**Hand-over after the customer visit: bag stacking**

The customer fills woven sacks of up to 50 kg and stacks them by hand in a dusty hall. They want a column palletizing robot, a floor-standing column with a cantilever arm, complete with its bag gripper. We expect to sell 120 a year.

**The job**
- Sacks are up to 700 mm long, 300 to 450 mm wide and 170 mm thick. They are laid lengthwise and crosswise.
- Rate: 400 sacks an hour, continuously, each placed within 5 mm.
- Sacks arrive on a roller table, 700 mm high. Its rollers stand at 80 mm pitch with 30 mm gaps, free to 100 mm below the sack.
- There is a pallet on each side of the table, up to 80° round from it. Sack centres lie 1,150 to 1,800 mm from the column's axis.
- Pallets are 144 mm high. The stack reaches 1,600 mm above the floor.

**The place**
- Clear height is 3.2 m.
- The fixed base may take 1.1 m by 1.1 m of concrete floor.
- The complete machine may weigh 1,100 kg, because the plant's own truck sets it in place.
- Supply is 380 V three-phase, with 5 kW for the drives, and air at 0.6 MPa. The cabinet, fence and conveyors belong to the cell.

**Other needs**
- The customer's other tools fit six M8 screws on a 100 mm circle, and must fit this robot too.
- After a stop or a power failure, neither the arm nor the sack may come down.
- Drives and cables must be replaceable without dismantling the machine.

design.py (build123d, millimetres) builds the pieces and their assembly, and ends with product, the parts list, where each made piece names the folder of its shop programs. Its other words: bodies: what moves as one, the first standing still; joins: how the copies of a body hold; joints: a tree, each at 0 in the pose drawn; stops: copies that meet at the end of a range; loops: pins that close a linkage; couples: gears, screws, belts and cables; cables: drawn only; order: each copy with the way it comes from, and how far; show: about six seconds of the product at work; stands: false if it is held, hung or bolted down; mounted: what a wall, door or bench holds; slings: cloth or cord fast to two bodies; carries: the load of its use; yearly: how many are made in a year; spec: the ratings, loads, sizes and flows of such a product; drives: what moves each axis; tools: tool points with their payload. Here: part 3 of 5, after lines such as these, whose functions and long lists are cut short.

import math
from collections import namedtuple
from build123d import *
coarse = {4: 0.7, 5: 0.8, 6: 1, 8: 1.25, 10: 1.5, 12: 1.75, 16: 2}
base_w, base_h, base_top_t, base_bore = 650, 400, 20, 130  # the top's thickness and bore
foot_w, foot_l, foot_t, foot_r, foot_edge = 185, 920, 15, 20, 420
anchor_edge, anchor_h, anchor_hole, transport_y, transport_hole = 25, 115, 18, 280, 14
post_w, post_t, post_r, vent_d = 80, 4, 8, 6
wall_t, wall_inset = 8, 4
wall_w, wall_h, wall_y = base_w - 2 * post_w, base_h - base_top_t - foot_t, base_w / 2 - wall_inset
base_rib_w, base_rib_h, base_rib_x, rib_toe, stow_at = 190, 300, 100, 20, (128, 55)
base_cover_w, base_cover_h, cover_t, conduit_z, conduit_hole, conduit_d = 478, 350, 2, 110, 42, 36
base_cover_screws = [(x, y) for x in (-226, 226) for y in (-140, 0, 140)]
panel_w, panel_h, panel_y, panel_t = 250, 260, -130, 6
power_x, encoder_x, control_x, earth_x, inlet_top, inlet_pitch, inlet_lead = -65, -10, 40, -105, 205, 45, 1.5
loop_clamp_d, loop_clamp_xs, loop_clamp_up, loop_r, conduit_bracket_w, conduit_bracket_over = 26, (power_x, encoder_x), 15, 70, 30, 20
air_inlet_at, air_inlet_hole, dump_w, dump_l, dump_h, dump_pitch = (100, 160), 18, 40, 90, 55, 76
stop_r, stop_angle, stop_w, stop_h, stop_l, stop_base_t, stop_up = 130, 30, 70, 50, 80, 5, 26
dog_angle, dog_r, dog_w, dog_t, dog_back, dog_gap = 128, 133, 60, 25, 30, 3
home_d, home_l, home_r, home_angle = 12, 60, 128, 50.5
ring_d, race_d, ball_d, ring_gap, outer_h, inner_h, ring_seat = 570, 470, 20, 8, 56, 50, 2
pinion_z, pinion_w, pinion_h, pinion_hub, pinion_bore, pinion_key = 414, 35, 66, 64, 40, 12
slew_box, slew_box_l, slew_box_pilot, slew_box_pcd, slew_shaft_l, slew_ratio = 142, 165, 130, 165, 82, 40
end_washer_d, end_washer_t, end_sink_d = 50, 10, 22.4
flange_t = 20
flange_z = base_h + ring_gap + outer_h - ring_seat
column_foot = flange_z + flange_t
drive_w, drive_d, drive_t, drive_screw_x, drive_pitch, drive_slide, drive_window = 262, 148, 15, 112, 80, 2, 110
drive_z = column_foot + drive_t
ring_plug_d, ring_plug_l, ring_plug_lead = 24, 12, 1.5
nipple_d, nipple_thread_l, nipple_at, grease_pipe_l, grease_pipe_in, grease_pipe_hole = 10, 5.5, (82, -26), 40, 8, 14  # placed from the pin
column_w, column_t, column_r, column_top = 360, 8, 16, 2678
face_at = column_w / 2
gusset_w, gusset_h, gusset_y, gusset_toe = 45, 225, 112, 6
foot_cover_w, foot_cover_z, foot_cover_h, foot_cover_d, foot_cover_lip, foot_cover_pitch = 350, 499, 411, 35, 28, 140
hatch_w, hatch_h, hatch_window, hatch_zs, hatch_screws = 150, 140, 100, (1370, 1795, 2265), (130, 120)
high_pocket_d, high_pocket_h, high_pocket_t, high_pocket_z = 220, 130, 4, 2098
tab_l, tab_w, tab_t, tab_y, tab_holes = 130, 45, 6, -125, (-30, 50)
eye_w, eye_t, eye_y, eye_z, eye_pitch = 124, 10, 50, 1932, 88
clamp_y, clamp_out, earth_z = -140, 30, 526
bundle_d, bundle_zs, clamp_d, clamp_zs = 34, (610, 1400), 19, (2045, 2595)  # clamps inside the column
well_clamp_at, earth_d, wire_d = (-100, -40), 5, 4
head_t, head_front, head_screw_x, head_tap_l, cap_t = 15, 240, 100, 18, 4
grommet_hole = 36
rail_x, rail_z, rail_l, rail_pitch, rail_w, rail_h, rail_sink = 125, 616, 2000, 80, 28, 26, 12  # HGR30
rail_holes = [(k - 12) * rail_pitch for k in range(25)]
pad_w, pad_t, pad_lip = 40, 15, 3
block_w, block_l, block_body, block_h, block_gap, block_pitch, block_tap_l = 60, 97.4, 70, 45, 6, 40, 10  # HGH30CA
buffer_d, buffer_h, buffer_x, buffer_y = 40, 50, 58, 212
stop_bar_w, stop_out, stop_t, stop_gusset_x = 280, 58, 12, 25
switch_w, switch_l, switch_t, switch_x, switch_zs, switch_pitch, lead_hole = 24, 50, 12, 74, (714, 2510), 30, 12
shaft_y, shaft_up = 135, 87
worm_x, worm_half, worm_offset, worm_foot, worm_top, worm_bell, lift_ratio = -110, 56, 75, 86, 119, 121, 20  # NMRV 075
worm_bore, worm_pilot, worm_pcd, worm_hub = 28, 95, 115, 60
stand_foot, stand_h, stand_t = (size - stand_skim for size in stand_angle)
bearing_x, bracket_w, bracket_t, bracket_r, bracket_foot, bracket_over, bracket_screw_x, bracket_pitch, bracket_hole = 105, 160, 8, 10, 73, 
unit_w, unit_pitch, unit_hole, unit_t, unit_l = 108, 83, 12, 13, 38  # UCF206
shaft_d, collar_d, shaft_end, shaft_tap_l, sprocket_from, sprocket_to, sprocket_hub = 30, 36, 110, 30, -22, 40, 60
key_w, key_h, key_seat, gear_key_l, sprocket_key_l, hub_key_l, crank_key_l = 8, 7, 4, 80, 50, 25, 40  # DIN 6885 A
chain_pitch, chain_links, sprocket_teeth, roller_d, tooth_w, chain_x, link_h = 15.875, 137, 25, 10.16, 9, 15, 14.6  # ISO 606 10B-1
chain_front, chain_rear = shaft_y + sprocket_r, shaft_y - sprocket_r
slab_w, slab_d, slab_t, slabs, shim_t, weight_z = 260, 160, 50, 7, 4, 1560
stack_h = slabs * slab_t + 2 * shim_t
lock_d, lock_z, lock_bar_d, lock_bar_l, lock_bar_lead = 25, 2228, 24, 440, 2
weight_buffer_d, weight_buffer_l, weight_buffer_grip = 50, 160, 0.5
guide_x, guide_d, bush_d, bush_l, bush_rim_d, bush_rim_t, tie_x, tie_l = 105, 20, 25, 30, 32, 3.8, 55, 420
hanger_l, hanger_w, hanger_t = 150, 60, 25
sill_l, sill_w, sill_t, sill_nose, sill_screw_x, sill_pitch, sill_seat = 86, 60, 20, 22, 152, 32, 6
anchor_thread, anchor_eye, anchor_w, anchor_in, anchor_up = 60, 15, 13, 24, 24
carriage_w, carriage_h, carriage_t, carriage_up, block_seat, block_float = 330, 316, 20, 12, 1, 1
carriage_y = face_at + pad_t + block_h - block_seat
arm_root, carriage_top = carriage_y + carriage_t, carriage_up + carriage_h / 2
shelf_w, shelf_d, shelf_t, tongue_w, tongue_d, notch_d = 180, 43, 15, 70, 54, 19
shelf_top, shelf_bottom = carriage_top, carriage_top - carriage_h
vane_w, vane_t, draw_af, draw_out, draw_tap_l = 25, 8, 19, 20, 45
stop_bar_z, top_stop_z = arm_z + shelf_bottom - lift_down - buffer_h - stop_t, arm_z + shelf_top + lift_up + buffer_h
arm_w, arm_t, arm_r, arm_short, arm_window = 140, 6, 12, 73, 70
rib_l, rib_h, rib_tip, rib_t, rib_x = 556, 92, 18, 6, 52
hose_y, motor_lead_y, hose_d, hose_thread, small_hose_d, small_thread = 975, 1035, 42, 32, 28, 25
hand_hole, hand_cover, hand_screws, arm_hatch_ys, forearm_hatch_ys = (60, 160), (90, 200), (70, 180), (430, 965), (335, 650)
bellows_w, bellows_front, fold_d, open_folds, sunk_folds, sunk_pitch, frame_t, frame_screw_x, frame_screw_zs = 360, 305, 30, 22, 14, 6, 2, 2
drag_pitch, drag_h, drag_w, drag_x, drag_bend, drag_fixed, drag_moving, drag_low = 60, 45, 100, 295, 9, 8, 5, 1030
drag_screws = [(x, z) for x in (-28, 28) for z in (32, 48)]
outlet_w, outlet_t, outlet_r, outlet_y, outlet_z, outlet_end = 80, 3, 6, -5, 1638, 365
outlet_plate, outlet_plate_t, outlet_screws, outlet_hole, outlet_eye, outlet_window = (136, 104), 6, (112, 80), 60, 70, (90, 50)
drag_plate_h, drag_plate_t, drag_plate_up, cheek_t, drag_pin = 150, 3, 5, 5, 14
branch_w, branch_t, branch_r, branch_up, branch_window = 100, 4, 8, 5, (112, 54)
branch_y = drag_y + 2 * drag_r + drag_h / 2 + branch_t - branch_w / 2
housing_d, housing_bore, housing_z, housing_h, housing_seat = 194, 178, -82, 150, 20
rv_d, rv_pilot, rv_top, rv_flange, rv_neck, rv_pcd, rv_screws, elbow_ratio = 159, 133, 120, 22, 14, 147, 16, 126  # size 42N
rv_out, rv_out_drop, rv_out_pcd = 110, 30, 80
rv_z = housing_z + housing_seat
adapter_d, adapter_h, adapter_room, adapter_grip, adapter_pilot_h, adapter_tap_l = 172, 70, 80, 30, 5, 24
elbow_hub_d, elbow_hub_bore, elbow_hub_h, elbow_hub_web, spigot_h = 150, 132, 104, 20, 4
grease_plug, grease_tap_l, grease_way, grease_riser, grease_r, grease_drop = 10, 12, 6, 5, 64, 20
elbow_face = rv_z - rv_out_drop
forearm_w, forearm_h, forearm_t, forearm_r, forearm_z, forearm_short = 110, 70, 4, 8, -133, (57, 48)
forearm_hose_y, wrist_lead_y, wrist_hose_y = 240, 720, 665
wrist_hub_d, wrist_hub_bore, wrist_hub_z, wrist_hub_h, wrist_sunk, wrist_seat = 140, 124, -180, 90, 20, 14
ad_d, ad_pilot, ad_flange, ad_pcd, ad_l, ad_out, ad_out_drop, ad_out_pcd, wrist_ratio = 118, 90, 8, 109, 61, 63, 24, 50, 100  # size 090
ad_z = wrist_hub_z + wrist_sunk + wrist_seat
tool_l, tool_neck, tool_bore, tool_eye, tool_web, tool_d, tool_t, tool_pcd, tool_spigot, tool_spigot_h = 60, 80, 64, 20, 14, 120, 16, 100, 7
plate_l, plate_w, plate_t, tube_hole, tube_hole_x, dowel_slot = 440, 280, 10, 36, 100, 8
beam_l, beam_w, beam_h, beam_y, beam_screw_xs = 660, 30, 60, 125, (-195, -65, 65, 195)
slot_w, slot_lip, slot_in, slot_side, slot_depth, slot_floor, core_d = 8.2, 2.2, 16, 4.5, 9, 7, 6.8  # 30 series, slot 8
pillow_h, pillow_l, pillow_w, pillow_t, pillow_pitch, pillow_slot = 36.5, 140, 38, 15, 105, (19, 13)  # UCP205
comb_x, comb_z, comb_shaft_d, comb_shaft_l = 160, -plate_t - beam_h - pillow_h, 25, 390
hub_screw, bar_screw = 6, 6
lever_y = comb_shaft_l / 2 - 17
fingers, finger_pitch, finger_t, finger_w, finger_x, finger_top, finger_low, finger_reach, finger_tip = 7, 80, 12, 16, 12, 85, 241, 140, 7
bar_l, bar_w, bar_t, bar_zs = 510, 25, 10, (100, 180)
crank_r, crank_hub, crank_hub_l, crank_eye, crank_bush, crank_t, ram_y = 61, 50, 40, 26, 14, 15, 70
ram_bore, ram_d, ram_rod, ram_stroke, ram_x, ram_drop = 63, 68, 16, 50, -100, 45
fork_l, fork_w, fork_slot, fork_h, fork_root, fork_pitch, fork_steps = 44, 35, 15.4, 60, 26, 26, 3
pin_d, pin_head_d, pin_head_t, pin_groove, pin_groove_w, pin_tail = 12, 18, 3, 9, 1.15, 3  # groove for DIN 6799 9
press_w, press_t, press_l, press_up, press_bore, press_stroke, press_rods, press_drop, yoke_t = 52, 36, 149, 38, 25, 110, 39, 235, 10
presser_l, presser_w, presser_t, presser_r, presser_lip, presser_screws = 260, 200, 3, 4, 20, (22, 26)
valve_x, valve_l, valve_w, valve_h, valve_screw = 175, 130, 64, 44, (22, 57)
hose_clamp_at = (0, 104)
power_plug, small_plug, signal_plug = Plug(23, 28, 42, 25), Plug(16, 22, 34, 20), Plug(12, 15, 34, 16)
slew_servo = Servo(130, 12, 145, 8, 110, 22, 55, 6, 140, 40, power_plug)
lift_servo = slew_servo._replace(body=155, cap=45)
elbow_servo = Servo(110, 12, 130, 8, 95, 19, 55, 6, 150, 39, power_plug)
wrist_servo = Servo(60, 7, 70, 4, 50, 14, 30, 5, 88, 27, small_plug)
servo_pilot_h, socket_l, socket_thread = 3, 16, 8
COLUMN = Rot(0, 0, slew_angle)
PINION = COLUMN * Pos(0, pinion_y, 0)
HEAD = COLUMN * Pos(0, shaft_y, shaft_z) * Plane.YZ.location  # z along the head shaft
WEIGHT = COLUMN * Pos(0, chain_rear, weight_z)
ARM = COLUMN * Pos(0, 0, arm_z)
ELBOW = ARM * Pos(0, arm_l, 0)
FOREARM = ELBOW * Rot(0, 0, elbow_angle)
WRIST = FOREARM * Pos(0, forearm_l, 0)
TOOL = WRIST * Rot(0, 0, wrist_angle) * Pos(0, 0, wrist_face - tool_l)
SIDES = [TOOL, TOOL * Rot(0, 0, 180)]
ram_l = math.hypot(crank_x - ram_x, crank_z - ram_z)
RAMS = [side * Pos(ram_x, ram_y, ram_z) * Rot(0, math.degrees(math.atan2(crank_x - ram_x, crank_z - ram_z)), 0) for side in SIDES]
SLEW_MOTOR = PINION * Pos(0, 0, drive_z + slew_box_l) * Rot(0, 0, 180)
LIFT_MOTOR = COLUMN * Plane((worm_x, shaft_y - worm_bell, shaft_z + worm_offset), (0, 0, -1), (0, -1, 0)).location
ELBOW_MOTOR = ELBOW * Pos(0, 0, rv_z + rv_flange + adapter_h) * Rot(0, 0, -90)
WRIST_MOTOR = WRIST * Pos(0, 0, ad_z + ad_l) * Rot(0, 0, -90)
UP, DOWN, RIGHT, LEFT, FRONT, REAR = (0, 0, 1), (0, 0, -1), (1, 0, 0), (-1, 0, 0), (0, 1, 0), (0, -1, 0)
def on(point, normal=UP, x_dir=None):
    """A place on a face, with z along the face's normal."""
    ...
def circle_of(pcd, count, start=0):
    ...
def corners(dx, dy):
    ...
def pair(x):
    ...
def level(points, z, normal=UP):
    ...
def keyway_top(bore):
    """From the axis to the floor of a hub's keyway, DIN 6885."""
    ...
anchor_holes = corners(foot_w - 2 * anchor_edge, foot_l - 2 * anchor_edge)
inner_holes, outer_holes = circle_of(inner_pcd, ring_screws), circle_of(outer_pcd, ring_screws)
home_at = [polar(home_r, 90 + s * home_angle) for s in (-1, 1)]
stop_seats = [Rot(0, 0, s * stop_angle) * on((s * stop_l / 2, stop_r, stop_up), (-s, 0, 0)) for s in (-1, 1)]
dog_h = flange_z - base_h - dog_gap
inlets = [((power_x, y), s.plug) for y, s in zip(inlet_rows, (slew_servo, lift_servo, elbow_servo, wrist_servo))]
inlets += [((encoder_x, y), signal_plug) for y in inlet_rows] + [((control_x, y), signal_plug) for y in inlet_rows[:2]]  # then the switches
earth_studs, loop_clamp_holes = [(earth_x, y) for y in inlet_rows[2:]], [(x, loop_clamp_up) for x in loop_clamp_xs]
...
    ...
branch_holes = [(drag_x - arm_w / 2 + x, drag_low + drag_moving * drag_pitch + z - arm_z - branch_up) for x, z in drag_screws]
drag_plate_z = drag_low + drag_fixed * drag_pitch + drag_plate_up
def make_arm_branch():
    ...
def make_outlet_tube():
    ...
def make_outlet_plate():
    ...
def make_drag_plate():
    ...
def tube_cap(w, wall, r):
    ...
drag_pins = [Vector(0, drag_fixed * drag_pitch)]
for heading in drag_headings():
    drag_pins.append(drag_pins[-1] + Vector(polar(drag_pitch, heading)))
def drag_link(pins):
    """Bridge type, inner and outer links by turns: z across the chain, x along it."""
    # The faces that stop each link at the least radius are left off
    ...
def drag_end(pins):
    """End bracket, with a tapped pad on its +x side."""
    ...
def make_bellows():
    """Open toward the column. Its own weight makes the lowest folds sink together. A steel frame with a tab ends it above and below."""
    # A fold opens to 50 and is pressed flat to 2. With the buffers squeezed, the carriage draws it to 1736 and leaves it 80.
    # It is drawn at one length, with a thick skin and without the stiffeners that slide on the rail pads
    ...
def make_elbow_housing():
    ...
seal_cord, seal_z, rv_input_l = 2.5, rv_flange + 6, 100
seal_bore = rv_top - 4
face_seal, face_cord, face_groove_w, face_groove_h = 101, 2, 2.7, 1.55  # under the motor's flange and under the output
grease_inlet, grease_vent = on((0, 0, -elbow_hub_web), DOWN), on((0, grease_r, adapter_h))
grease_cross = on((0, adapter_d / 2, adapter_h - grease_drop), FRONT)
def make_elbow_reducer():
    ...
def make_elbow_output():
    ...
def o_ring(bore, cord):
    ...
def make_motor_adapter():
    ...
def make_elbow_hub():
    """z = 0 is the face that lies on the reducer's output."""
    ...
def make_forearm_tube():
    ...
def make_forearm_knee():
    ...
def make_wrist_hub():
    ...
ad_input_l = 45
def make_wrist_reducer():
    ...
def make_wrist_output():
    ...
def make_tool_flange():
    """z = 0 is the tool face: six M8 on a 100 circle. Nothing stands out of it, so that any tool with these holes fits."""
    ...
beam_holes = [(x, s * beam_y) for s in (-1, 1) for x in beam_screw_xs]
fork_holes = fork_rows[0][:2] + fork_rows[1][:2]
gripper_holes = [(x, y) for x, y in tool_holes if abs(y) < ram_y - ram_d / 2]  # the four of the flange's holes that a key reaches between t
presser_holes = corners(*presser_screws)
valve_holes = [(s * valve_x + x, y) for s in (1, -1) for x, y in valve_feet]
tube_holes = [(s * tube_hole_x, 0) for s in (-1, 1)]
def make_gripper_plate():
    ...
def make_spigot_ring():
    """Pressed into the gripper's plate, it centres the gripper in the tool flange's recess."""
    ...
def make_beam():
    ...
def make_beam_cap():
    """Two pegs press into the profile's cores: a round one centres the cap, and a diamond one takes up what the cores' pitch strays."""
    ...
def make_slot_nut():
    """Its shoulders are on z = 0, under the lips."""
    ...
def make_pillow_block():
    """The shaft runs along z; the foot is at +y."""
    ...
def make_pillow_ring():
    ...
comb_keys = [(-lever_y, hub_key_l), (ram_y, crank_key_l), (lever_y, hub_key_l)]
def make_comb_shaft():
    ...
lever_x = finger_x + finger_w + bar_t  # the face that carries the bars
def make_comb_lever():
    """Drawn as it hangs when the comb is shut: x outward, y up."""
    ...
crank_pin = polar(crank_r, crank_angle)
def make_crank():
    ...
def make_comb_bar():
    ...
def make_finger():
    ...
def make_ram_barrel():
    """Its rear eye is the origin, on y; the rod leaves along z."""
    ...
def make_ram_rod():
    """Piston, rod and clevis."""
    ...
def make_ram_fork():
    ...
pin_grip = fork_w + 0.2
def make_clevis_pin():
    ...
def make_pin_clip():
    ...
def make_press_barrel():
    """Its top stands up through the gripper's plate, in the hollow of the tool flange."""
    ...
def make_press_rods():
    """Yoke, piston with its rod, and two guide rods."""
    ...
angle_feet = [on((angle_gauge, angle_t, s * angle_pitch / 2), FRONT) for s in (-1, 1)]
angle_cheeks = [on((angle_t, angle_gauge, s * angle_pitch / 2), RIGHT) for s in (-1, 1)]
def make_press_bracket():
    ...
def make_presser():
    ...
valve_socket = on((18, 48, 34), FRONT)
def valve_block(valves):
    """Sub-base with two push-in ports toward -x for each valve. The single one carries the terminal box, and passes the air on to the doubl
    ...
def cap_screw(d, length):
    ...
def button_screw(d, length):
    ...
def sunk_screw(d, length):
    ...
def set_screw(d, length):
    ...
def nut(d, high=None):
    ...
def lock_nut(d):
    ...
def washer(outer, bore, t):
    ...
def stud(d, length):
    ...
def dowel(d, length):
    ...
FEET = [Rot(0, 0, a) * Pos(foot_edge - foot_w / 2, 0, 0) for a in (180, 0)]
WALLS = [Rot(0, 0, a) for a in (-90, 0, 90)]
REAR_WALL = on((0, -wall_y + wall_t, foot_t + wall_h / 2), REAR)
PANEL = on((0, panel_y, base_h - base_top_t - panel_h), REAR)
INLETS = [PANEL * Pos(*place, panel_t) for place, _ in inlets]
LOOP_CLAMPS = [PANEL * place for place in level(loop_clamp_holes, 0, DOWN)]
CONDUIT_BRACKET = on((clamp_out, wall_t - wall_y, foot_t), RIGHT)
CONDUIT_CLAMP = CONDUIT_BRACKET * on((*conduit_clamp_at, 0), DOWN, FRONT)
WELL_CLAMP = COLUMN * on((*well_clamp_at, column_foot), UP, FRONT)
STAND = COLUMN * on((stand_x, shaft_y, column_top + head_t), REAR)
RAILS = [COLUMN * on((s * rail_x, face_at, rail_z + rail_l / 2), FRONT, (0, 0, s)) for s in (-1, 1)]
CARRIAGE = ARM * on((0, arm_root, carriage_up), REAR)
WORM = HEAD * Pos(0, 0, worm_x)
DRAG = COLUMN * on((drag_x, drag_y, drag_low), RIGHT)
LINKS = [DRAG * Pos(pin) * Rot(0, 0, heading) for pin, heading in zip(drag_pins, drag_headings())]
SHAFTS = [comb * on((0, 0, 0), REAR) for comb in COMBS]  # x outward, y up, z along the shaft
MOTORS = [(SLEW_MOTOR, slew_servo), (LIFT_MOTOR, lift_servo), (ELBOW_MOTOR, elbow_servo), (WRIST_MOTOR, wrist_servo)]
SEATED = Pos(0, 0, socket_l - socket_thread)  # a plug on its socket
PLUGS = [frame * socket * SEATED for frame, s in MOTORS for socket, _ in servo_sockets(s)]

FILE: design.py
RAIL_SCREWS = [rail * Pos(x, 0, pad_t + rail_h - rail_sink) for rail in RAILS for x in rail_holes]
ARM_HATCHES = [ARM * on((0, y, -arm_w / 2), DOWN) for y in arm_hatch_ys] + [FOREARM * on((0, y, forearm_z - forearm_h / 2), DOWN) for y in forearm_hatch_ys]
ADAPTER, ELBOW_HUB = ELBOW * Pos(0, 0, rv_z + rv_flange), FOREARM * Pos(0, 0, elbow_face)
ANGLE = TOOL * on((-press_t / 2, 0, -plate_t), REAR, LEFT)
DUMP = PANEL * Pos(*air_inlet_at, panel_t)
STOPS = [Pos(0, 0, base_h) * seat for seat in stop_seats]
PILLOWS = [side * on((comb_x, s * beam_y, comb_z), REAR) for side in SIDES for s in (-1, 1)]
PILLOW_FEET = [pillow * on((x, pillow_h - pillow_t, 0), REAR) for pillow in PILLOWS for x, _ in pair(pillow_pitch / 2)]
PINS = [ram * on((0, -fork_w / 2, z), REAR) for ram in RAMS for z in (0, ram_l)]
VALVES = [side * Pos(valve_x, 0, 0) for side in SIDES]
CLAMPS = [COLUMN * on((face_at - column_t, y, z), LEFT) for y, z in clamp_holes]
# Earth studs: the column's, and on the panel one for the wire to the column and one for the cabinet's
EARTHS = [COLUMN * on((column_t - face_at, clamp_y, earth_z), RIGHT), PANEL * on((*earth_studs[0], 0), DOWN, REAR), PANEL * on((*earth_studs[1], panel_t), UP, REAR)]
ANCHORS = [ARM * Pos(s * chain_x, chain_front, shelf_top + anchor_up) for s in (-1, 1)]
ANCHORS += [WEIGHT * Pos(s * chain_x, 0, stack_h + hanger_t - anchor_in + anchor_thread) for s in (-1, 1)]


def placed(frame, places, piece):
    return [frame * place * piece for place in places]


def each(places, piece):
    return [place * piece for place in places]


if __name__ == "__main__":
    WORLD = Location()
    anchors = [foot * Pos(x, y, 0) for foot in FEET for x, y in anchor_holes]
    assembly = Compound(children=[
        *each(FEET, make_foot_plate()),  # Foot plate
        *each([Rot(0, 0, 90 * k) * Pos((base_w - post_w) / 2, (base_w - post_w) / 2, foot_t) for k in range(4)], make_corner_post()),  # Corner post
        *each([wall * on((0, wall_y, foot_t + wall_h / 2), REAR) for wall in WALLS], make_base_wall()),  # Base wall
        REAR_WALL * make_rear_wall(),  # Rear wall-1
        Pos(0, 0, base_h - base_top_t) * make_base_top(),  # Base top-1
        *each([wall * on((s * base_rib_x - wall_t / 2, wall_y - wall_t, base_h - base_top_t), RIGHT, REAR) for wall in WALLS for s in (-1, 1)], make_base_rib()),  # Base rib
        *each([Rot(0, 0, a) * Pos(wall_y, 0, 0) for a in (180, 0)], make_low_fork_pocket()),  # Low fork pocket
        PANEL * make_inlet_panel(),  # Inlet panel-1
        *each(INLETS[:3], inlet(power_plug)),  # Power inlet
        INLETS[3] * inlet(small_plug),  # Wrist inlet-1
        *each(INLETS[4:8], inlet(signal_plug)),  # Signal inlet
        *each(INLETS[8:], inlet(signal_plug)),  # Control inlet
        *each([place * SEATED for place in INLETS[8:]], round_plug(signal_plug)),  # Control plug

        *placed(PANEL, level(dump_holes, panel_t + 4), cap_screw(4, 10)),  # Inlet screw
        DUMP * make_dump_valve(),  # Dump valve-1
        DUMP * dump_socket * SEATED * round_plug(signal_plug),  # Valve plug-1
        *each(LOOP_CLAMPS, cable_clamp(loop_clamp_d)),  # Loop clamp
        CONDUIT_BRACKET * make_conduit_bracket(),  # Conduit bracket-1
        CONDUIT_CLAMP * cable_clamp(conduit_d),  # Conduit clamp-1
        *each([*[PANEL * place for place in level(loop_clamp_holes, panel_t)], CONDUIT_BRACKET * Pos(*conduit_clamp_at, wall_t)], button_screw(6, 16)),  # Base clamp screw
        on((stow_at[0] + wall_t - wall_y, -lock_bar_l / 2, base_h - base_top_t - stow_at[1] - (lock_d - lock_bar_d) / 2), FRONT) * make_lock_bar(),  # Lock bar-1
        REAR_WALL * Pos(0, 0, wall_t) * make_base_cover(),  # Base cover-1
        *placed(REAR_WALL, level(base_cover_screws, wall_t + cover_t), button_screw(6, 10)),  # Base cover screw
        on((0, -wall_y - cover_t, conduit_z), REAR) * grommet(conduit_hole, cover_t),  # Conduit grommet-1
        Pos(0, 0, base_h) * grommet(base_bore, base_top_t),  # Base grommet-1
        *each([a * Pos(0, 0, anchor_h) for a in anchors], stud(16, anchor_h)),  # Floor stud
        *each([a * Pos(0, 0, foot_t) for a in anchors], washer(30, 17, 3)),  # Floor washer
        *each([a * Pos(0, 0, foot_t + 3) for a in anchors], nut(16)),  # Floor nut
        Pos(0, 0, base_h) * make_slew_post(),  # Slew post-1
        *each(STOPS, make_slew_stop()),  # Slew stop
        *each([stop * Pos(0, 0, stop_base_t) for stop in STOPS], cap_screw(10, 25)),  # Slew stop screw
        *each(level(home_at, base_h), make_home_switch()),  # Home switch
        *each(level(home_at, base_h - base_top_t, DOWN), nut(home_d, 6)),  # Home switch nut
        Pos(0, 0, base_h - ring_seat) * make_inner_race(),  # Inner race-1
        *each(level(inner_holes, base_h - ring_seat + inner_h - 13), cap_screw(12, 55)),  # Inner race screw

        COLUMN * Pos(0, 0, base_h + ring_gap) * make_outer_race(),  # Outer race-1
        COLUMN * Pos(0, 0, flange_z) * make_column_flange(),  # Column flange-1
        *placed(COLUMN, level(outer_holes, column_foot), washer(24, 13, 2.5)),  # Flange washer
        *placed(COLUMN, level(outer_holes, column_foot + 2.5), cap_screw(12, 45)),  # Flange screw
        *placed(COLUMN, level(ring_plug_holes, column_foot - 0.5), make_ring_plug()),  # Ring plug
        COLUMN * make_column(),  # Column-1
        *placed(COLUMN, [on((s * face_at, y + s * wall_t / 2, column_foot), (0, -s, 0), (s, 0, 0)) for s in (-1, 1) for y in (-gusset_y, gusset_y)], make_column_gusset()),  # Column gusset
        *placed(COLUMN, [on((s * stop_gusset_x - wall_t / 2, face_at, column_foot), RIGHT) for s in (-1, 1)], make_stop_gusset()),  # Stop gusset
        COLUMN * Pos(0, face_at, stop_bar_z) * make_stop_bar(),  # Stop bar-1
        COLUMN * Pos(0, face_at, top_stop_z) * make_top_stop(),  # Top stop-1
        *placed(COLUMN, [on((s * buffer_x, buffer_y, z), way) for z, way in ((stop_bar_z + stop_t, UP), (top_stop_z, DOWN)) for s in (-1, 1)], make_buffer()),  # Buffer
        RAILS[0] * make_plain_pad(),  # Plain pad-1
        RAILS[1] * make_rail_pad(),  # Rail pad-1
        *each([rail * Pos(0, 0, pad_t) for rail in RAILS], make_rail()),  # Rail
        *each(RAIL_SCREWS, cap_screw(8, 25)),  # Rail screw
        COLUMN * Pos(0, 0, column_foot) * make_weight_guard(),  # Weight guard-1
        COLUMN * Pos(0, 0, column_top) * make_head_plate(),  # Head plate-1
        COLUMN * Pos(0, 0, column_top) * make_column_cap(),  # Column cap-1
        *placed(COLUMN, [Rot(0, 0, s * dog_angle) * Pos(-s * (dog_back + dog_t / 2), dog_r, flange_z - dog_h) for s in (-1, 1)], make_slew_dog()),  # Slew dog
        COLUMN * on((0, -face_at - foot_cover_d, foot_cover_z), FRONT, LEFT) * make_foot_cover(),  # Foot cover-1
        *placed(COLUMN, on_wall(REAR, [(0, z) for z in hatch_zs]), make_hatch()),  # Hatch
        *placed(COLUMN, on_wall(REAR, hatch_holes + foot_cover_holes, cover_t), button_screw(6, 10)),  # Cover screw
        COLUMN * Pos(0, -face_at - high_pocket_d / 2, high_pocket_z) * make_high_fork_pocket(),  # High fork pocket-1
        *placed(COLUMN, [on((x, tab_y, high_pocket_z), RIGHT) for x in (-face_at - tab_t, face_at)], make_pocket_tab()),  # Pocket tab
        *placed(COLUMN, on_wall(LEFT, pocket_holes, tab_t) + on_wall(RIGHT, pocket_holes, tab_t), cap_screw(8, 16)),  # Pocket screw
        *placed(COLUMN, on_wall(LEFT, [(eye_y, eye_z)]) + on_wall(RIGHT, [(eye_y, eye_z)]), make_eye_plate()),  # Eye plate
        *placed(COLUMN, [on((s * (face_at + eye_t), eye_y - s * stop_t / 2, eye_z), (0, s, 0), UP) for s in (-1, 1)], make_eye_lug()),  # Eye lug
        *placed(COLUMN, on_wall(LEFT, eye_holes, eye_t) + on_wall(RIGHT, eye_holes, eye_t), cap_screw(8, 18)),  # Eye screw
        *each(CLAMPS[:2], cable_clamp(bundle_d)),  # Bundle clamp
        *each([*CLAMPS[2:4], WELL_CLAMP], cable_clamp(clamp_d)),  # Cable clamp
        TOOL * Pos(*hose_clamp_at, 0) * cable_clamp(small_hose_d),  # Hose clamp-1
        COLUMN * Pos(0, 0, column_foot) * make_well_guard(),  # Well guard-1
        COLUMN * on((face_at, outlet_y, outlet_z), RIGHT) * grommet(outlet_hole, column_t),  # Outlet grommet-1
        CLAMPS[4] * cable_clamp(wire_d),  # Wire clamp-1
        *placed(COLUMN, on_wall(RIGHT, clamp_holes), button_screw(6, 16)),  # Clamp screw
        TOOL * on((*hose_clamp_at, -plate_t), DOWN) * button_screw(6, 20),  # Hose clamp screw-1
        COLUMN * on((*well_clamp_at, flange_z), DOWN) * button_screw(6, 30),  # Well clamp screw-1
        *each([earth * on((0, 0, -t), DOWN) for earth, t in zip(EARTHS, (column_t, panel_t, panel_t))], button_screw(6, 16)),  # Earth screw
        *each(EARTHS, washer(11, 6.4, 0.7)),  # Earth washer
        *each([earth * Pos(0, 0, 0.7) for earth in EARTHS], make_earth_lug()),  # Earth lug
        *each([earth * Pos(0, 0, 1.7) for earth in EARTHS], nut(6)),  # Earth nut
        *placed(COLUMN, on_wall(FRONT, lead_holes), make_limit_switch()),  # Limit switch
        *placed(COLUMN, on_wall(FRONT, switch_holes, switch_t - 4.5), cap_screw(4, 16)),  # Switch screw
        COLUMN * on((face_at, outlet_y, outlet_z), RIGHT) * make_outlet_plate(),  # Outlet plate-1
        COLUMN * Pos(face_at + outlet_plate_t, outlet_y, outlet_z) * make_outlet_tube(),  # Outlet tube-1
        COLUMN * on((drag_x, outlet_y + outlet_w / 2, drag_plate_z), FRONT, LEFT) * make_drag_plate(),  # Drag plate-1
        COLUMN * on((outlet_end, outlet_y, outlet_z), RIGHT) * tube_cap(outlet_w, outlet_t, outlet_r),  # Outlet cap-1
        *placed(COLUMN, on_wall(RIGHT, outlet_holes, outlet_plate_t), cap_screw(6, 16)),  # Outlet screw
        DRAG * Pos(drag_pins[0]) * drag_end(True),  # Drag fixed end-1
        *each(LINKS[::2], drag_link(False)),  # Drag outer link
        *each(LINKS[1::2], drag_link(True)),  # Drag inner link
        DRAG * Pos(drag_pins[-1]) * drag_end(False),  # Drag moving end-1
        *placed(COLUMN, [on((drag_x + x, outlet_y + outlet_w / 2 + drag_plate_t, drag_plate_z - drag_plate_up + z), FRONT) for x, z in drag_screws], button_screw(6, 10)),  # Drag screw
        *placed(ARM, [on((arm_w / 2 + x, branch_y + branch_w / 2, branch_up + z), FRONT) for x, z in branch_holes], button_screw(6, 10)),  # Drag screw
        ARM * Pos(0, 0, carriage_top) * make_bellows(),  # Bellows-1
        *placed(COLUMN, [on((s * head_screw_x, head_front + frame_t, column_top + head_t / 2), FRONT) for s in (-1, 1)], button_screw(6, 10)),  # Bellows screw
        *placed(CARRIAGE, level(frame_holes, -frame_t, DOWN), button_screw(6, 10)),  # Bellows screw

        PINION * Pos(0, 0, column_foot) * make_drive_plate(),  # Drive plate-1
        *placed(PINION, level(drive_holes, drive_z), washer(24, 13, 2.5)),  # Drive washer
        *placed(PINION, level(drive_holes, drive_z + 2.5), cap_screw(12, 35)),  # Drive screw
        PINION * Pos(*nipple_at, drive_z) * make_grease_nipple(),  # Grease nipple-1
        PINION * Pos(*nipple_at, column_foot + grease_pipe_in) * make_grease_pipe(),  # Grease pipe-1
        PINION * Pos(0, 0, drive_z) * make_slew_reducer(),  # Slew reducer-1
        PINION * Pos(0, 0, drive_z) * Rot(0, 0, -90) * make_slew_output(),  # Slew output-1
        SLEW_MOTOR * input_hub(slew_servo, slew_input_l),  # Slew input-1
        *placed(PINION, level(slew_box_holes, column_foot, DOWN), sunk_screw(10, 30)),  # Slew reducer screw
        PINION * Pos(0, 0, pinion_z) * Rot(0, 0, -90) * make_pinion(),  # Pinion-1
        *each([PINION * on((0, 0, pinion_z), DOWN), WORM * on((0, 0, -worm_hub), DOWN)], make_end_washer()),  # End washer
        *each([PINION * on((0, 0, pinion_z - end_washer_t), DOWN), WORM * on((0, 0, -worm_hub - end_washer_t), DOWN)], sunk_screw(10, 30)),  # End screw
        SLEW_MOTOR * servo_case(slew_servo),  # Slew motor-1
        SLEW_MOTOR * servo_rotor(slew_servo),  # Slew rotor-1
        LIFT_MOTOR * servo_case(lift_servo),  # Lift motor-1
        LIFT_MOTOR * servo_rotor(lift_servo),  # Lift rotor-1
        ELBOW_MOTOR * servo_case(elbow_servo),  # Elbow motor-1
        ELBOW_MOTOR * servo_rotor(elbow_servo),  # Elbow rotor-1
        WRIST_MOTOR * servo_case(wrist_servo),  # Wrist motor-1
        WRIST_MOTOR * servo_rotor(wrist_servo),  # Wrist rotor-1
        *each([frame * place for frame, s in MOTORS[:3] for place in level(servo_holes(s), s.flange_t)], cap_screw(8, 25)),  # Motor screw
        *placed(WRIST_MOTOR, level(servo_holes(wrist_servo), wrist_servo.flange_t), cap_screw(4, 14)),  # Wrist motor screw
        *each([*PLUGS[:6:2], *[place * SEATED for place in INLETS[:3]]], round_plug(power_plug)),  # Power plug
        *each([PLUGS[6], INLETS[3] * SEATED], round_plug(small_plug)),  # Wrist plug
        *each([*PLUGS[1::2], *[place * SEATED for place in INLETS[4:8]]], round_plug(signal_plug)),  # Encoder plug

        STAND * make_gearbox_stand(),  # Gearbox stand-1
        *placed(STAND, stand_soles, cap_screw(10, 25)),  # Gearbox stand screw
        WORM * make_worm_gearbox(),  # Worm gearbox-1
        WORM * make_worm_wheel(),  # Worm wheel-1
        LIFT_MOTOR * input_hub(lift_servo, worm_l),  # Worm-1
        *placed(WORM, level(worm_holes, worm_half + stand_t), cap_screw(8, 25)),  # Gearbox screw
        HEAD * make_head_shaft(),  # Head shaft-1
        HEAD * key_seat_at(*shaft_keys[0][:2]) * parallel_key(gear_key_l),  # Gear key-1
        HEAD * key_seat_at(*shaft_keys[1][:2]) * parallel_key(sprocket_key_l),  # Sprocket key-1
        HEAD * make_sprocket(),  # Sprocket-1
        HEAD * on((shaft_d / 2 - key_seat + key_h + 12, 0, sprocket_set_z), RIGHT) * set_screw(8, 12),  # Set screw-1
        COLUMN * Pos(bearing_x, shaft_y, column_top + head_t) * make_bearing_stand(),  # Bearing stand-1
        *placed(COLUMN, level(bracket_holes, column_top + head_t + bracket_t), cap_screw(10, 20)),  # Stand screw
        HEAD * Pos(0, 0, bearing_x) * make_flange_bearing(),  # Flange bearing-1
        HEAD * Pos(0, 0, bearing_x) * make_flange_bearing_ring(),  # Flange bearing ring-1
        HEAD * Pos(0, 0, bearing_x) * flange_grub * set_screw(6, 6),  # Grub screw-1
        *placed(HEAD, level(unit_holes, bearing_x + bracket_t), cap_screw(10, 35)),  # Bearing screw
        *placed(HEAD, level(unit_holes, bearing_x - unit_t, DOWN), lock_nut(10)),  # Bearing nut
        *placed(COLUMN, [on((s * guide_x, chain_rear, column_foot), UP, (s, 0, 0)) for s in (-1, 1)], make_guide_sill()),  # Guide sill
        *placed(COLUMN, level(sill_holes, flange_z, DOWN), cap_screw(8, 35)),  # Sill screw
        *placed(COLUMN, level(guide_holes, column_foot + sill_t - sill_seat), make_guide_rod()),  # Guide rod
        *placed(COLUMN, level(guide_holes, column_foot, DOWN), cap_screw(8, 30)),  # Guide screw
        *placed(COLUMN, level(guide_holes, column_top), make_weight_buffer()),  # Weight buffer
        *placed(WEIGHT, [Pos(0, 0, z) for z in (0, *[shim_t + k * slab_t for k in range(2, slabs - 1)], stack_h - slab_t)], make_weight_slab()),  # Weight slab
        WEIGHT * Pos(0, 0, slab_t + shim_t) * make_lock_slab(),  # Lock slab-1
        *placed(WEIGHT, [Pos(0, 0, z) for z in (slab_t, stack_h - slab_t - shim_t)], make_weight_shim()),  # Weight shim
        WEIGHT * Pos(0, 0, stack_h) * make_weight_hanger(),  # Weight hanger-1
        *placed(WEIGHT, level(pair(guide_x), slab_t) + level(pair(guide_x), stack_h - slab_t, DOWN), make_guide_bush()),  # Guide bush
        *placed(WEIGHT, level(pair(tie_x), (stack_h + hanger_t + tie_l) / 2), stud(16, tie_l)),  # Tie rod
        *placed(WEIGHT, level(pair(tie_x), 0, DOWN) + level(pair(tie_x), stack_h + hanger_t), nut(16)),  # Tie nut
        *each(ANCHORS, make_chain_anchor()),  # Chain anchor
        *each([anchor * Pos(0, 0, anchor_eye) for anchor in ANCHORS], make_chain_end()),  # Chain end
        *placed(ARM, [Pos(s * chain_x, chain_front, shelf_top - shelf_t) for s in (-1, 1)], make_draw_nut()),  # Draw nut
        *placed(ARM, [Pos(s * chain_x, chain_front, shelf_top) for s in (-1, 1)], nut(12)),  # Anchor nut
        *placed(WEIGHT, level(pair(chain_x), stack_h + hanger_t), nut(12)),  # Anchor nut

        *placed(ARM, [on((x, face_at + pad_t, carriage_up + z), FRONT, DOWN if z > 0 else UP) for x, z in blocks_at], make_rail_block()),  # Rail block
        CARRIAGE * make_carriage_plate(),  # Carriage plate-1
        *placed(CARRIAGE, level(block_holes, 0, DOWN), cap_screw(8, 28)),  # Block screw
        ARM * on((0, carriage_y, shelf_top - shelf_t), UP, LEFT) * make_carriage_shelf(),  # Carriage shelf-1
        ARM * on((0, carriage_y, shelf_bottom), UP, LEFT) * make_buffer_shelf(),  # Buffer shelf-1
        ARM * Pos(switch_x, carriage_y - shelf_d + vane_t / 2, shelf_bottom + shelf_t) * make_switch_vane(),  # Switch vane-1
        ARM * Pos(0, arm_root, 0) * make_arm_tube(),  # Arm tube-1
        *placed(ARM, [on((s * rib_x - rib_t / 2, arm_root, arm_w / 2), RIGHT) for s in (-1, 1)], make_arm_rib()),  # Arm rib
        ARM * Pos(arm_w / 2, branch_y, branch_up) * make_arm_branch(),  # Arm branch-1
        ARM * on((outlet_end, branch_y, branch_up), RIGHT) * tube_cap(branch_w, branch_t, branch_r),  # Branch cap-1
        ARM * on((arm_w / 2, branch_y, branch_up), RIGHT) * grommet(arm_window, arm_t),  # Branch grommet-1
        ELBOW * Pos(0, 0, housing_z) * make_elbow_housing(),  # Elbow housing-1
        ELBOW * Pos(0, 0, rv_z) * make_elbow_reducer(),  # Elbow reducer-1
        FOREARM * Pos(0, 0, rv_z) * make_elbow_output(),  # Elbow output-1
        ELBOW_MOTOR * input_hub(elbow_servo, rv_input_l),  # Elbow input-1
        ELBOW * Pos(0, 0, rv_z + seal_z) * o_ring(seal_bore, seal_cord),  # Adapter seal-1
        ELBOW_MOTOR * Pos(0, 0, face_cord / 2 - face_groove_h) * o_ring(face_seal, face_cord),  # Motor seal-1
        ADAPTER * make_motor_adapter(),  # Motor adapter-1
        *each([port * Pos(0, 0, -0.5) for port in (ADAPTER * grease_vent, ADAPTER * grease_cross, ELBOW_HUB * grease_inlet)], set_screw(grease_plug, 8)),  # Grease plug
        *placed(ELBOW, level(rv_holes, rv_z + rv_flange + adapter_grip), cap_screw(6, 70)),  # Elbow reducer screw
        *each([*[COLUMN * place for place in level(lift_leads_at, column_top + cap_t)], ARM * Pos(0, motor_lead_y, arm_w / 2), FOREARM * Pos(0, wrist_lead_y, forearm_z + forearm_h / 2)], grommet(grommet_hole, arm_t)),  # Grommet
        *each([ARM * Pos(0, hose_y, arm_w / 2), FOREARM * Pos(0, forearm_hose_y, forearm_z + forearm_h / 2)], hose_gland(hose_thread, hose_d)),  # Hose gland
        *each(ARM_HATCHES, make_arm_hatch()),  # Arm hatch
        *each([hatch * Pos(x, y, cover_t) for hatch in ARM_HATCHES for x, y in corners(*hand_screws)], button_screw(5, 8)),  # Arm hatch screw

        ELBOW_HUB * make_elbow_hub(),  # Elbow hub-1
        ELBOW_HUB * Pos(0, 0, face_cord / 2 - face_groove_h) * o_ring(face_seal, face_cord),  # Hub seal-1
        *placed(FOREARM, level(rv_out_holes, elbow_face - elbow_hub_web, DOWN), cap_screw(10, 35)),  # Elbow hub screw
        FOREARM * Pos(*rv_dowel, elbow_face - 10) * dowel(8, 20),  # Elbow dowel-1
        FOREARM * Pos(0, 0, forearm_z) * make_forearm_tube(),  # Forearm tube-1
        FOREARM * on((wall_t / 2, elbow_hub_d / 2, forearm_z - forearm_h / 2), LEFT) * make_forearm_knee(),  # Forearm knee-1
        WRIST * Pos(0, 0, wrist_hub_z) * make_wrist_hub(),  # Wrist hub-1
        WRIST * Pos(0, 0, ad_z) * make_wrist_reducer(),  # Wrist reducer-1

        TOOL * Pos(0, 0, tool_l + ad_out_drop) * make_wrist_output(),  # Wrist output-1
        WRIST_MOTOR * input_hub(wrist_servo, ad_input_l),  # Wrist input-1
        *placed(WRIST, level(ad_holes, ad_z + ad_flange), cap_screw(5, 20)),  # Wrist reducer screw
        FOREARM * Pos(0, wrist_hose_y, forearm_z + forearm_h / 2) * hose_gland(small_thread, small_hose_d),  # Wrist gland-1

        TOOL * make_tool_flange(),  # Tool flange-1
        *placed(TOOL, level(ad_out_holes, tool_l - tool_web, DOWN), cap_screw(6, 25)),  # Tool flange screw
        *placed(TOOL, [Pos(*ad_dowel, tool_l - 8), Pos(*tool_dowel, -8)], dowel(6, 16)),  # Tool dowel
        TOOL * make_gripper_plate(),  # Gripper plate-1
        TOOL * make_spigot_ring(),  # Spigot ring-1
        *placed(TOOL, level(gripper_holes, -plate_t, DOWN), cap_screw(8, 25)),  # Gripper screw
        *placed(TOOL, level(tube_holes, 0), grommet(tube_hole, plate_t)),  # Tube grommet
        *placed(TOOL, [Pos(0, s * beam_y, -plate_t - beam_h / 2) for s in (-1, 1)], make_beam()),  # Beam
        *placed(TOOL, [on((e * beam_l / 2, s * beam_y, -plate_t - beam_h / 2), (e, 0, 0)) for s in (-1, 1) for e in (-1, 1)], make_beam_cap()),  # Beam cap
        *placed(TOOL, level(beam_holes, -plate_t - slot_lip), make_slot_nut()),  # Slot nut
        *each([pillow * on((s * pillow_pitch / 2, pillow_h + slot_lip, 0), REAR) for pillow in PILLOWS for s in (-1, 1)], make_slot_nut()),  # Slot nut
        *placed(TOOL, level(beam_holes, 0), cap_screw(8, 18)),  # Beam screw
        *each(PILLOWS, make_pillow_block()),  # Pillow block
        *each(PILLOWS, make_pillow_ring()),  # Pillow ring
        *each([pillow * pillow_grub for pillow in PILLOWS], set_screw(6, 6)),  # Grub screw
        *each(PILLOW_FEET, washer(28, 9, 3)),  # Pillow washer
        *each([foot * Pos(0, 0, 3) for foot in PILLOW_FEET], cap_screw(8, 25)),  # Pillow screw
        *each([shaft * Rot(180, 0, 0) for shaft in SHAFTS], make_comb_shaft()),  # Comb shaft
        *each([shaft * key_seat_at(comb_shaft_d, s * lever_y) for shaft in SHAFTS for s in (1, -1)], parallel_key(hub_key_l)),  # Comb key
        *each([shaft * key_seat_at(comb_shaft_d, -ram_y) for shaft in SHAFTS], parallel_key(crank_key_l)),  # Crank key
        *each([shaft * Pos(0, 0, s * lever_y) for shaft in SHAFTS for s in (1, -1)], make_comb_lever()),  # Comb lever
        *each([shaft * Pos(0, 0, -ram_y) for shaft in SHAFTS], make_crank()),  # Crank
        *each([shaft * Pos(*crank_pin, -ram_y - crank_t / 2) for shaft in SHAFTS], washer(crank_bush + 0.04, pin_d, crank_t)),  # Crank bush
        *each([shaft * on((-comb_shaft_d / 2 - 12, 0, -z), LEFT) for shaft in SHAFTS for z, _ in comb_keys], set_screw(hub_screw, 12)),  # Hub screw
        *each([shaft * on((lever_x, -z, 0), LEFT, UP) for shaft in SHAFTS for z in bar_zs], make_comb_bar()),  # Comb bar
        *each([shaft * on((lever_x - bar_t, -z, s * lever_y), LEFT) for shaft in SHAFTS for z in bar_zs for s in (-1, 1)], cap_screw(bar_screw, 25)),  # Bar screw
        *each([shaft * Pos(0, 0, (k - (fingers - 1) / 2) * finger_pitch) for shaft in SHAFTS for k in range(fingers)], make_finger()),  # Finger
        *each([side * Pos(ram_x, ram_y, -plate_t) for side in SIDES], make_ram_fork()),  # Ram fork
        *placed(TOOL, level(fork_holes, 0), cap_screw(8, 25)),  # Fork screw
        *each(RAMS, make_ram_barrel()),  # Ram barrel
        *each(RAMS, make_ram_rod()),  # Ram rod
        *each(PINS, make_clevis_pin()),  # Clevis pin
        *each([pin * Pos(0, 0, -pin_grip - pin_groove_w + 0.025) for pin in PINS], make_pin_clip()),  # Pin clip
        TOOL * make_press_barrel(),  # Press barrel-1
        TOOL * make_press_rods(),  # Press rods-1
        ANGLE * make_press_bracket(),  # Press bracket-1
        *placed(ANGLE, angle_cheeks, cap_screw(5, 12)),  # Press screw
        *placed(ANGLE, angle_feet, cap_screw(5, 14)),  # Bracket screw
        TOOL * Pos(0, 0, -press_drop - presser_t) * make_presser(),  # Presser-1
        *placed(TOOL, level(presser_holes, -press_drop - presser_t, DOWN), button_screw(5, 12)),  # Presser screw
        VALVES[0] * valve_block(1),  # Single valve-1
        VALVES[1] * valve_block(2),  # Double valve-1
        *placed(TOOL, level(valve_holes, 6), cap_screw(5, 16)),  # Valve screw
        VALVES[0] * valve_socket * SEATED * round_plug(signal_plug),  # Gripper plug-1
    ])


# ================================================================ product
def made(name, material, finish, threads=()):
    return {name: {"folder": name.lower().replace(" ", "_"), "material": material, "finish": finish, **({"threads": threads} if threads else {})}}


def made_of(material, finish, *names):
    return {key: value for name in names for key, value in made(name, material, finish).items()}


def bought(what, finish=None, grams=None, threads=(), material=None):
    words = {"bought": what, "finish": finish, "grams": grams, "threads": list(threads), "material": material}
    return {key: value for key, value in words.items() if value}


def spot(frame, x=0, y=0, z=0):
    return [round(v, 3) for v in (frame * Pos(x, y, z)).position]


def way(frame, x, y, z):
    return [round(v, 6) for v in (frame * Pos(x, y, z)).position - frame.position]


def tapped(places, d, depth, pitch=None, male=False):
    return [{"male": male, "d": d, "pitch": pitch or coarse[d], "from": spot(place), "to": spot(place, z=-depth)} for place in places]


def motor_taps(s, at):
    return tapped([at * place for place in level(servo_holes(s), 0)], s.screw, 2.25 * s.screw)


def socket_threads(*sockets):
    return [thread for socket, plug in sockets for thread in tapped([socket * Pos(0, 0, socket_l)], plug.thread, socket_thread, 1, True)]


def plug_piece(what, plug, grams):
    return bought(f"{what}, keyed, with coupling nut M{plug.thread} x 1", BLACK, grams, tapped([on((0, 0, 0), DOWN)], plug.thread, socket_thread, 1))


def inlet_piece(what, plug, grams):
    threads = socket_threads((Location(), plug)) + tapped([Location()], plug.mount, panel_t, inlet_lead, True)
    return bought(f"{what}, keyed, M{plug.thread} x 1, to screw into a panel by M{plug.mount} x {inlet_lead}", "nickel", grams, threads)


def servo_pieces(name, s, what, kg):
    sockets = socket_threads(*servo_sockets(s))
    return {f"{name} motor": bought(what, "black paint", 750 * kg, sockets), f"{name} rotor": bought(what, "steel", 250 * kg)}


def n(name, count, first=1):
    return [f"{name}-{k}" for k in range(first, first + count)]


def one(*names):
    return [f"{name}-1" for name in names]


def joined(how, copy, others):
    return [[copy, other, how] for other in others]


def put(copies, frame=Location(), side=UP, travel=60):
    return {"put": [copies] if isinstance(copies, str) else copies, "from": way(frame, *side), "travel": travel}


def put_by(copies, frame, *moves):
    return {"put": [copies] if isinstance(copies, str) else copies, "path": [way(frame, *move) for move in moves]}


def first(*copies):
    return {"put": list(copies)}


def group(name, *steps):
    return {"group": name, "steps": list(steps)}


def hinge(name, parent, child, frame, axis=UP, swing=None):
    joint = {"name": name, "type": "hinge", "on": parent, "moves": child, "at": spot(frame), "axis": way(frame, *axis)}
    return {**joint, "range": swing} if swing else joint


def slide(name, parent, child, frame, stroke):
    return {**hinge(name, parent, child, frame, UP, stroke), "type": "slide"}


STEEL, WHITE, YELLOW, CREAM, BLACK = "mild steel S235", "#edece6 paint", "#f4c20d paint", "#e6e3d2 paint", "black plastic"
RING = "slewing ring, four-point ball, internal gear m5 z72, 570 x 56, two lip seals"
SLEW_BOX, WORM_BOX = "planetary reducer 142, two stages, 40:1, 520 N m, taper roller bearings for 14 kN", "worm gearbox NMRV 075, 20:1"
ELBOW_BOX, WRIST_BOX = "cycloidal reducer 42N, 126:1, 412 N m, moment 1660 N m", "planetary reducer 090 with output flange, 100:1, 100 N m (160 peak)"
RAM = f"air cylinder {ram_bore} x {ram_stroke} with end cushions, rear eye, rod clevis, two flow controls and two reed switches"
PRESS = f"compact guided air cylinder {press_bore} x {press_stroke} with end bumpers and two meter-out flow controls, both ports at the rod end"
DRAG_CHAIN = f"drag chain {drag_h} x {drag_w}, pitch {drag_pitch}, least radius 115, {len(LINKS)} links, end brackets with M6 inserts and tie combs"
FLANGE_UNIT, PILLOW_UNIT = "flange bearing unit UCF206", "pillow block bearing UCP205"
cap_screws = {"M4x10": ["Inlet screw"], "M4x14": ["Wrist motor screw"], "M4x16": ["Switch screw"], "M5x12": ["Press screw"], "M5x14": ["Bracket screw"], "M5x16": ["Valve screw"], "M5x20": ["Wrist reducer screw"],
              "M6x16": ["Outlet screw"], "M6x25": ["Tool flange screw", "Bar screw"], "M6x70": ["Elbow reducer screw"],
              "M8x16": ["Pocket screw"], "M8x18": ["Beam screw", "Eye screw"], "M8x25": ["Rail screw", "Motor screw", "Gearbox screw", "Gripper screw", "Pillow screw", "Fork screw"],
              "M8x28": ["Block screw"], "M8x30": ["Guide screw"], "M8x35": ["Sill screw"], "M10x20": ["Stand screw"], "M10x25": ["Slew stop screw", "Gearbox stand screw"], "M10x35": ["Elbow hub screw", "Bearing screw"],
              "M12x35": ["Drive screw"], "M12x55": ["Inner race screw"]}
standard = {"ISO7380 M6x10": ["Base cover screw", "Cover screw", "Drag screw", "Bellows screw"], "ISO7380 M6x16": ["Clamp screw", "Base clamp screw", "Earth screw"], "ISO7380 M6x20": ["Hose clamp screw"], "ISO7380 M6x30": ["Well clamp screw"], "ISO4032 M6": ["Earth nut"], "ISO4035 M12x1": ["Home switch nut"], "ISO4026 M6x6": ["Grub screw"],
            "ISO7380 M5x8": ["Arm hatch screw"], "ISO7380 M5x12": ["Presser screw"],
            "ISO10642 M10x30": ["End screw", "Slew reducer screw"], "ISO4026 M8x12": ["Set screw"], "ISO4026 M6x12": ["Hub screw"], "ISO7040 M10": ["Bearing nut"], "ISO4032 M12": ["Anchor nut"], "ISO4032 M16": ["Floor nut", "Tie nut"],
            "ISO7089 M12": ["Drive washer", "Flange washer"], "ISO7089 M16": ["Floor washer"], f"ROD M16x{anchor_h}": ["Floor stud"], f"ROD M16x{tie_l}": ["Tie rod"], "ISO2338 8x20": ["Elbow dowel"], "ISO2338 6x16": ["Tool dowel"],
            "DIN6799 9": ["Pin clip"], f"ORING {seal_bore}x{seal_cord}": ["Adapter seal"], f"ORING {face_seal}x{face_cord}": ["Motor seal", "Hub seal"], **{f"ISO4762 {size}": names for size, names in cap_screws.items()}}

pieces = {
    **made_of(STEEL, WHITE, "Foot plate", "Corner post", "Base wall", "Rear wall", "Base rib", "Low fork pocket", "Conduit bracket", "Base cover", "Slew post",
              "Column", "Column gusset", "Stop gusset", "Stop bar", "Top stop", "Rail pad", "Plain pad", "Weight guard", "Head plate", "Column cap", "Foot cover", "Hatch",
              "High fork pocket", "Pocket tab", "Eye plate", "Eye lug", "Outlet plate", "Outlet tube", "Drag plate", "Gearbox stand", "Bearing stand"),
    **made("Base top", STEEL, WHITE, tapped(level(home_at, base_top_t), home_d, base_top_t, 1)),
    **made("Inlet panel", STEEL, WHITE, [thread for place, plug in inlets for thread in tapped(level([place], panel_t), plug.mount, panel_t, inlet_lead)]),
    **made("Column flange", STEEL, WHITE, tapped(level(ring_plug_holes, flange_t), ring_plug_d, flange_t, ring_plug_lead)),
    **made("Slew dog", "structural steel S355", WHITE),
    **made_of(STEEL, YELLOW, "Carriage plate", "Carriage shelf", "Buffer shelf", "Switch vane", "Arm tube", "Arm rib", "Arm branch", "Arm hatch", "Elbow housing", "Forearm tube", "Forearm knee", "Wrist hub"),
    **made("Elbow hub", STEEL, YELLOW, tapped([grease_inlet], grease_plug, elbow_hub_web, 1)),
    **made_of(STEEL, CREAM, "Comb bar", "Finger"),
    **made_of(STEEL, "grey paint", "Weight slab", "Lock slab", "Weight shim", "Guide sill"),
    **made("Drive plate", STEEL, "zinc steel", tapped(level([nipple_at], drive_t), nipple_d, drive_t, 1)),
    **made_of(STEEL, "zinc steel", "End washer", "Comb lever", "Ram fork"),
    **made("Crank", "structural steel S355", "zinc steel"),
    **made_of("steel C45", "steel", "Head shaft", "Comb shaft", "Guide rod", "Clevis pin"),
    **made("Lock bar", "steel C45", "zinc steel"),
    **made("Draw nut", "steel C45", "zinc steel", tapped([Location()], 12, draw_tap_l)),
    **made("Weight hanger", STEEL, "grey paint", tapped(level(pair(chain_x), hanger_t), 12, hanger_t)),
    **made("Pinion", "alloy steel 42CrMo4", "steel"),
    **made_of("aluminium 6061-T6", "aluminium", "Tool flange", "Gripper plate", "Spigot ring"),
    **made("Motor adapter", "aluminium 6061-T6", "aluminium", tapped([grease_vent, grease_cross], grease_plug, grease_tap_l, 1)),
    **made_of("aluminium 6063-T6", "aluminium", "Beam", "Press bracket"),
    **made("Presser", "stainless steel 304", "stainless steel"),
    **made("Guide bush", "acetal (POM)", "white plastic"),
    **{name: bought(what) for what, names in standard.items() for name in names},
    "Flange screw": bought("ISO4762 M12x45", "zinc steel"),
    **servo_pieces("Slew", slew_servo, "AC servo motor 130, 380 V 1.5 kW 2000 rpm, 24 V brake 10 N m, absolute encoder, thermal protector", 9.5),
    **servo_pieces("Lift", lift_servo, "AC servo motor 130, 380 V 2 kW 2000 rpm, 24 V brake 16 N m, absolute encoder, thermal protector", 12),
    **servo_pieces("Elbow", elbow_servo, "AC servo motor 110, 380 V 1 kW 2500 rpm, 24 V brake 8 N m, shaft seal, absolute encoder, thermal protector", 7),
    **servo_pieces("Wrist", wrist_servo, "AC servo motor 60, 220 V 400 W 3000 rpm, 24 V brake 1.3 N m, absolute encoder, thermal protector", 1.8),
    "Inner race": bought(RING, "steel", 20000),
    "Outer race": bought(RING, "steel", 33000, tapped(level(outer_holes, outer_h), 12, 30)),
    "Slew reducer": bought(SLEW_BOX, "aluminium", 11500, tapped(level(slew_box_holes, 0, DOWN), 10, 22) + motor_taps(slew_servo, Pos(0, 0, slew_box_l))),
    "Slew output": bought(SLEW_BOX, "steel", 5000, tapped([on((0, 0, -slew_shaft_l), DOWN)], 10, 26)),
    "Slew input": bought(SLEW_BOX, "steel", 450),
    "Worm gearbox": bought(WORM_BOX, "aluminium", 5500, tapped(level(circle_of(worm_pcd, 8), worm_half), 8, 16) + motor_taps(lift_servo, worm_motor)),
    "Worm wheel": bought(WORM_BOX, "steel", 2600),
    "Worm": bought(WORM_BOX, "steel", 1100),
    "Elbow reducer": bought(ELBOW_BOX, "blackened steel", 2300),
    "Elbow output": bought(ELBOW_BOX, "steel", 4000, tapped(level(rv_out_holes, -rv_out_drop, DOWN), 10, 20)),
    "Elbow input": bought(ELBOW_BOX, "steel", 450),
    "Wrist reducer": bought(WRIST_BOX, "aluminium", 2400, motor_taps(wrist_servo, Pos(0, 0, ad_l))),
    "Wrist output": bought(WRIST_BOX, "steel", 1100, tapped(level(ad_out_holes, -ad_out_drop, DOWN), 6, 14)),
    "Wrist input": bought(WRIST_BOX, "steel", 150),
    "Rail": bought(f"profile rail HGR30 x {rail_l}", "steel", 8900),
    "Rail block": bought("linear guide block HGH30CA with double seals and grease nipple", "blackened steel", 880, tapped(level(corners(block_pitch, block_pitch), block_h), 8, block_tap_l)),
    "Flange bearing": bought(FLANGE_UNIT, "dark green paint", 900),
    "Flange bearing ring": bought(FLANGE_UNIT, "steel", 200, tapped([flange_grub], 6, 6)),
    "Pillow block": bought(PILLOW_UNIT, "#2c4038 paint", 650),
    "Pillow ring": bought(PILLOW_UNIT, "steel", 130, tapped([pillow_grub], 6, 6)),
    "Sprocket": bought("double sprocket for two 10B-1 chains, 25 teeth, hardened, bore 30", "blackened steel", 2200, tapped([on((sprocket_hub / 2, 0, sprocket_set_z), RIGHT)], 8, sprocket_hub / 2 - keyway_top(shaft_d))),
    "Chain anchor": bought("chain anchor bolt M12 for 10B-1", "blackened steel", 85, tapped([Pos(0, 0, -3)], 12, anchor_thread - 3, male=True)),
    "Chain end": bought(f"roller chain ISO 606 10B-1, {chain_links} links, with a connecting link at each end", "blackened steel", 12),
    "Gear key": bought(f"parallel key DIN 6885 A 8 x 7 x {gear_key_l}", "steel", 34),
    "Sprocket key": bought(f"parallel key DIN 6885 A 8 x 7 x {sprocket_key_l}", "steel", 21),
    "Comb key": bought(f"parallel key DIN 6885 A 8 x 7 x {hub_key_l}", "steel", 10),
    "Crank key": bought(f"parallel key DIN 6885 A 8 x 7 x {crank_key_l}", "steel", 17),
    "Buffer": bought(f"polyurethane buffer {buffer_d} x {buffer_h}, 80 Shore A, with stud M8", "black rubber", 100, tapped([Location()], 8, 10, male=True)),
    "Weight buffer": bought(f"hollow polyurethane spring {weight_buffer_d} x {guide_d} x {weight_buffer_l}, 80 Shore A", "#b5542c rubber", 320, material="rubber"),
    "Slew stop": bought(f"polyurethane block buffer {stop_w} x {stop_h} x {stop_l}, 90 Shore A, on a steel plate", "#b5542c rubber", 420),
    "Home switch": bought("inductive proximity switch M12 for flush mounting, 24 V PNP, normally closed, 4 mm", "nickel", 45, tapped([Location()], home_d, home_l, 1, True)),
    "Limit switch": bought("flat inductive proximity switch with rear lead, 24 V PNP, normally closed, 8 mm", "#e07a1f plastic", 40),
    "Power inlet": inlet_piece("motor socket, 6 poles, 630 V 28 A", power_plug, 70),
    "Wrist inlet": inlet_piece("motor socket, 6 poles, 250 V 10 A", small_plug, 35),
    "Signal inlet": inlet_piece("signal socket, 8 poles", signal_plug, 20),
    "Control inlet": inlet_piece("signal socket, 12 poles", signal_plug, 20),
    "Dump valve": bought("3/2 solenoid dump valve G1/4, 24 V 3 W, spring-opened, with soft start, silencer, pressure switch, push-in fittings and an M12 x 1 socket", "aluminium", 420, socket_threads((dump_socket, signal_plug))),
    "Power plug": plug_piece("motor plug, 6 poles, 630 V 28 A", power_plug, 110),
    "Wrist plug": plug_piece("motor plug, 6 poles, 250 V 10 A", small_plug, 40),
    "Encoder plug": plug_piece("signal plug, 8 poles", signal_plug, 15),
    "Gripper plug": plug_piece("signal plug, 12 poles", signal_plug, 15),
    "Control plug": plug_piece("signal plug, 12 poles", signal_plug, 15),
    "Valve plug": plug_piece("signal plug, 4 poles", signal_plug, 15),
    "Ring plug": bought(f"screw plug DIN 906 M{ring_plug_d} x {ring_plug_lead}", "zinc steel", 33, tapped([Location()], ring_plug_d, ring_plug_l, ring_plug_lead, True)),
    "Grease nipple": bought(f"grease nipple DIN 71412 A M{nipple_d} x 1", "zinc steel", 7, tapped([Location()], nipple_d, nipple_thread_l, 1, True)),
    "Grease pipe": bought(f"threaded pipe M{nipple_d} x 1, {grease_pipe_l} long", "zinc steel", 18, tapped([Location()], nipple_d, grease_pipe_l, 1, True)),
    "Grease plug": bought("screw plug DIN 906 M10 x 1", "zinc steel", 3, tapped([Location()], grease_plug, 8, 1, True)),
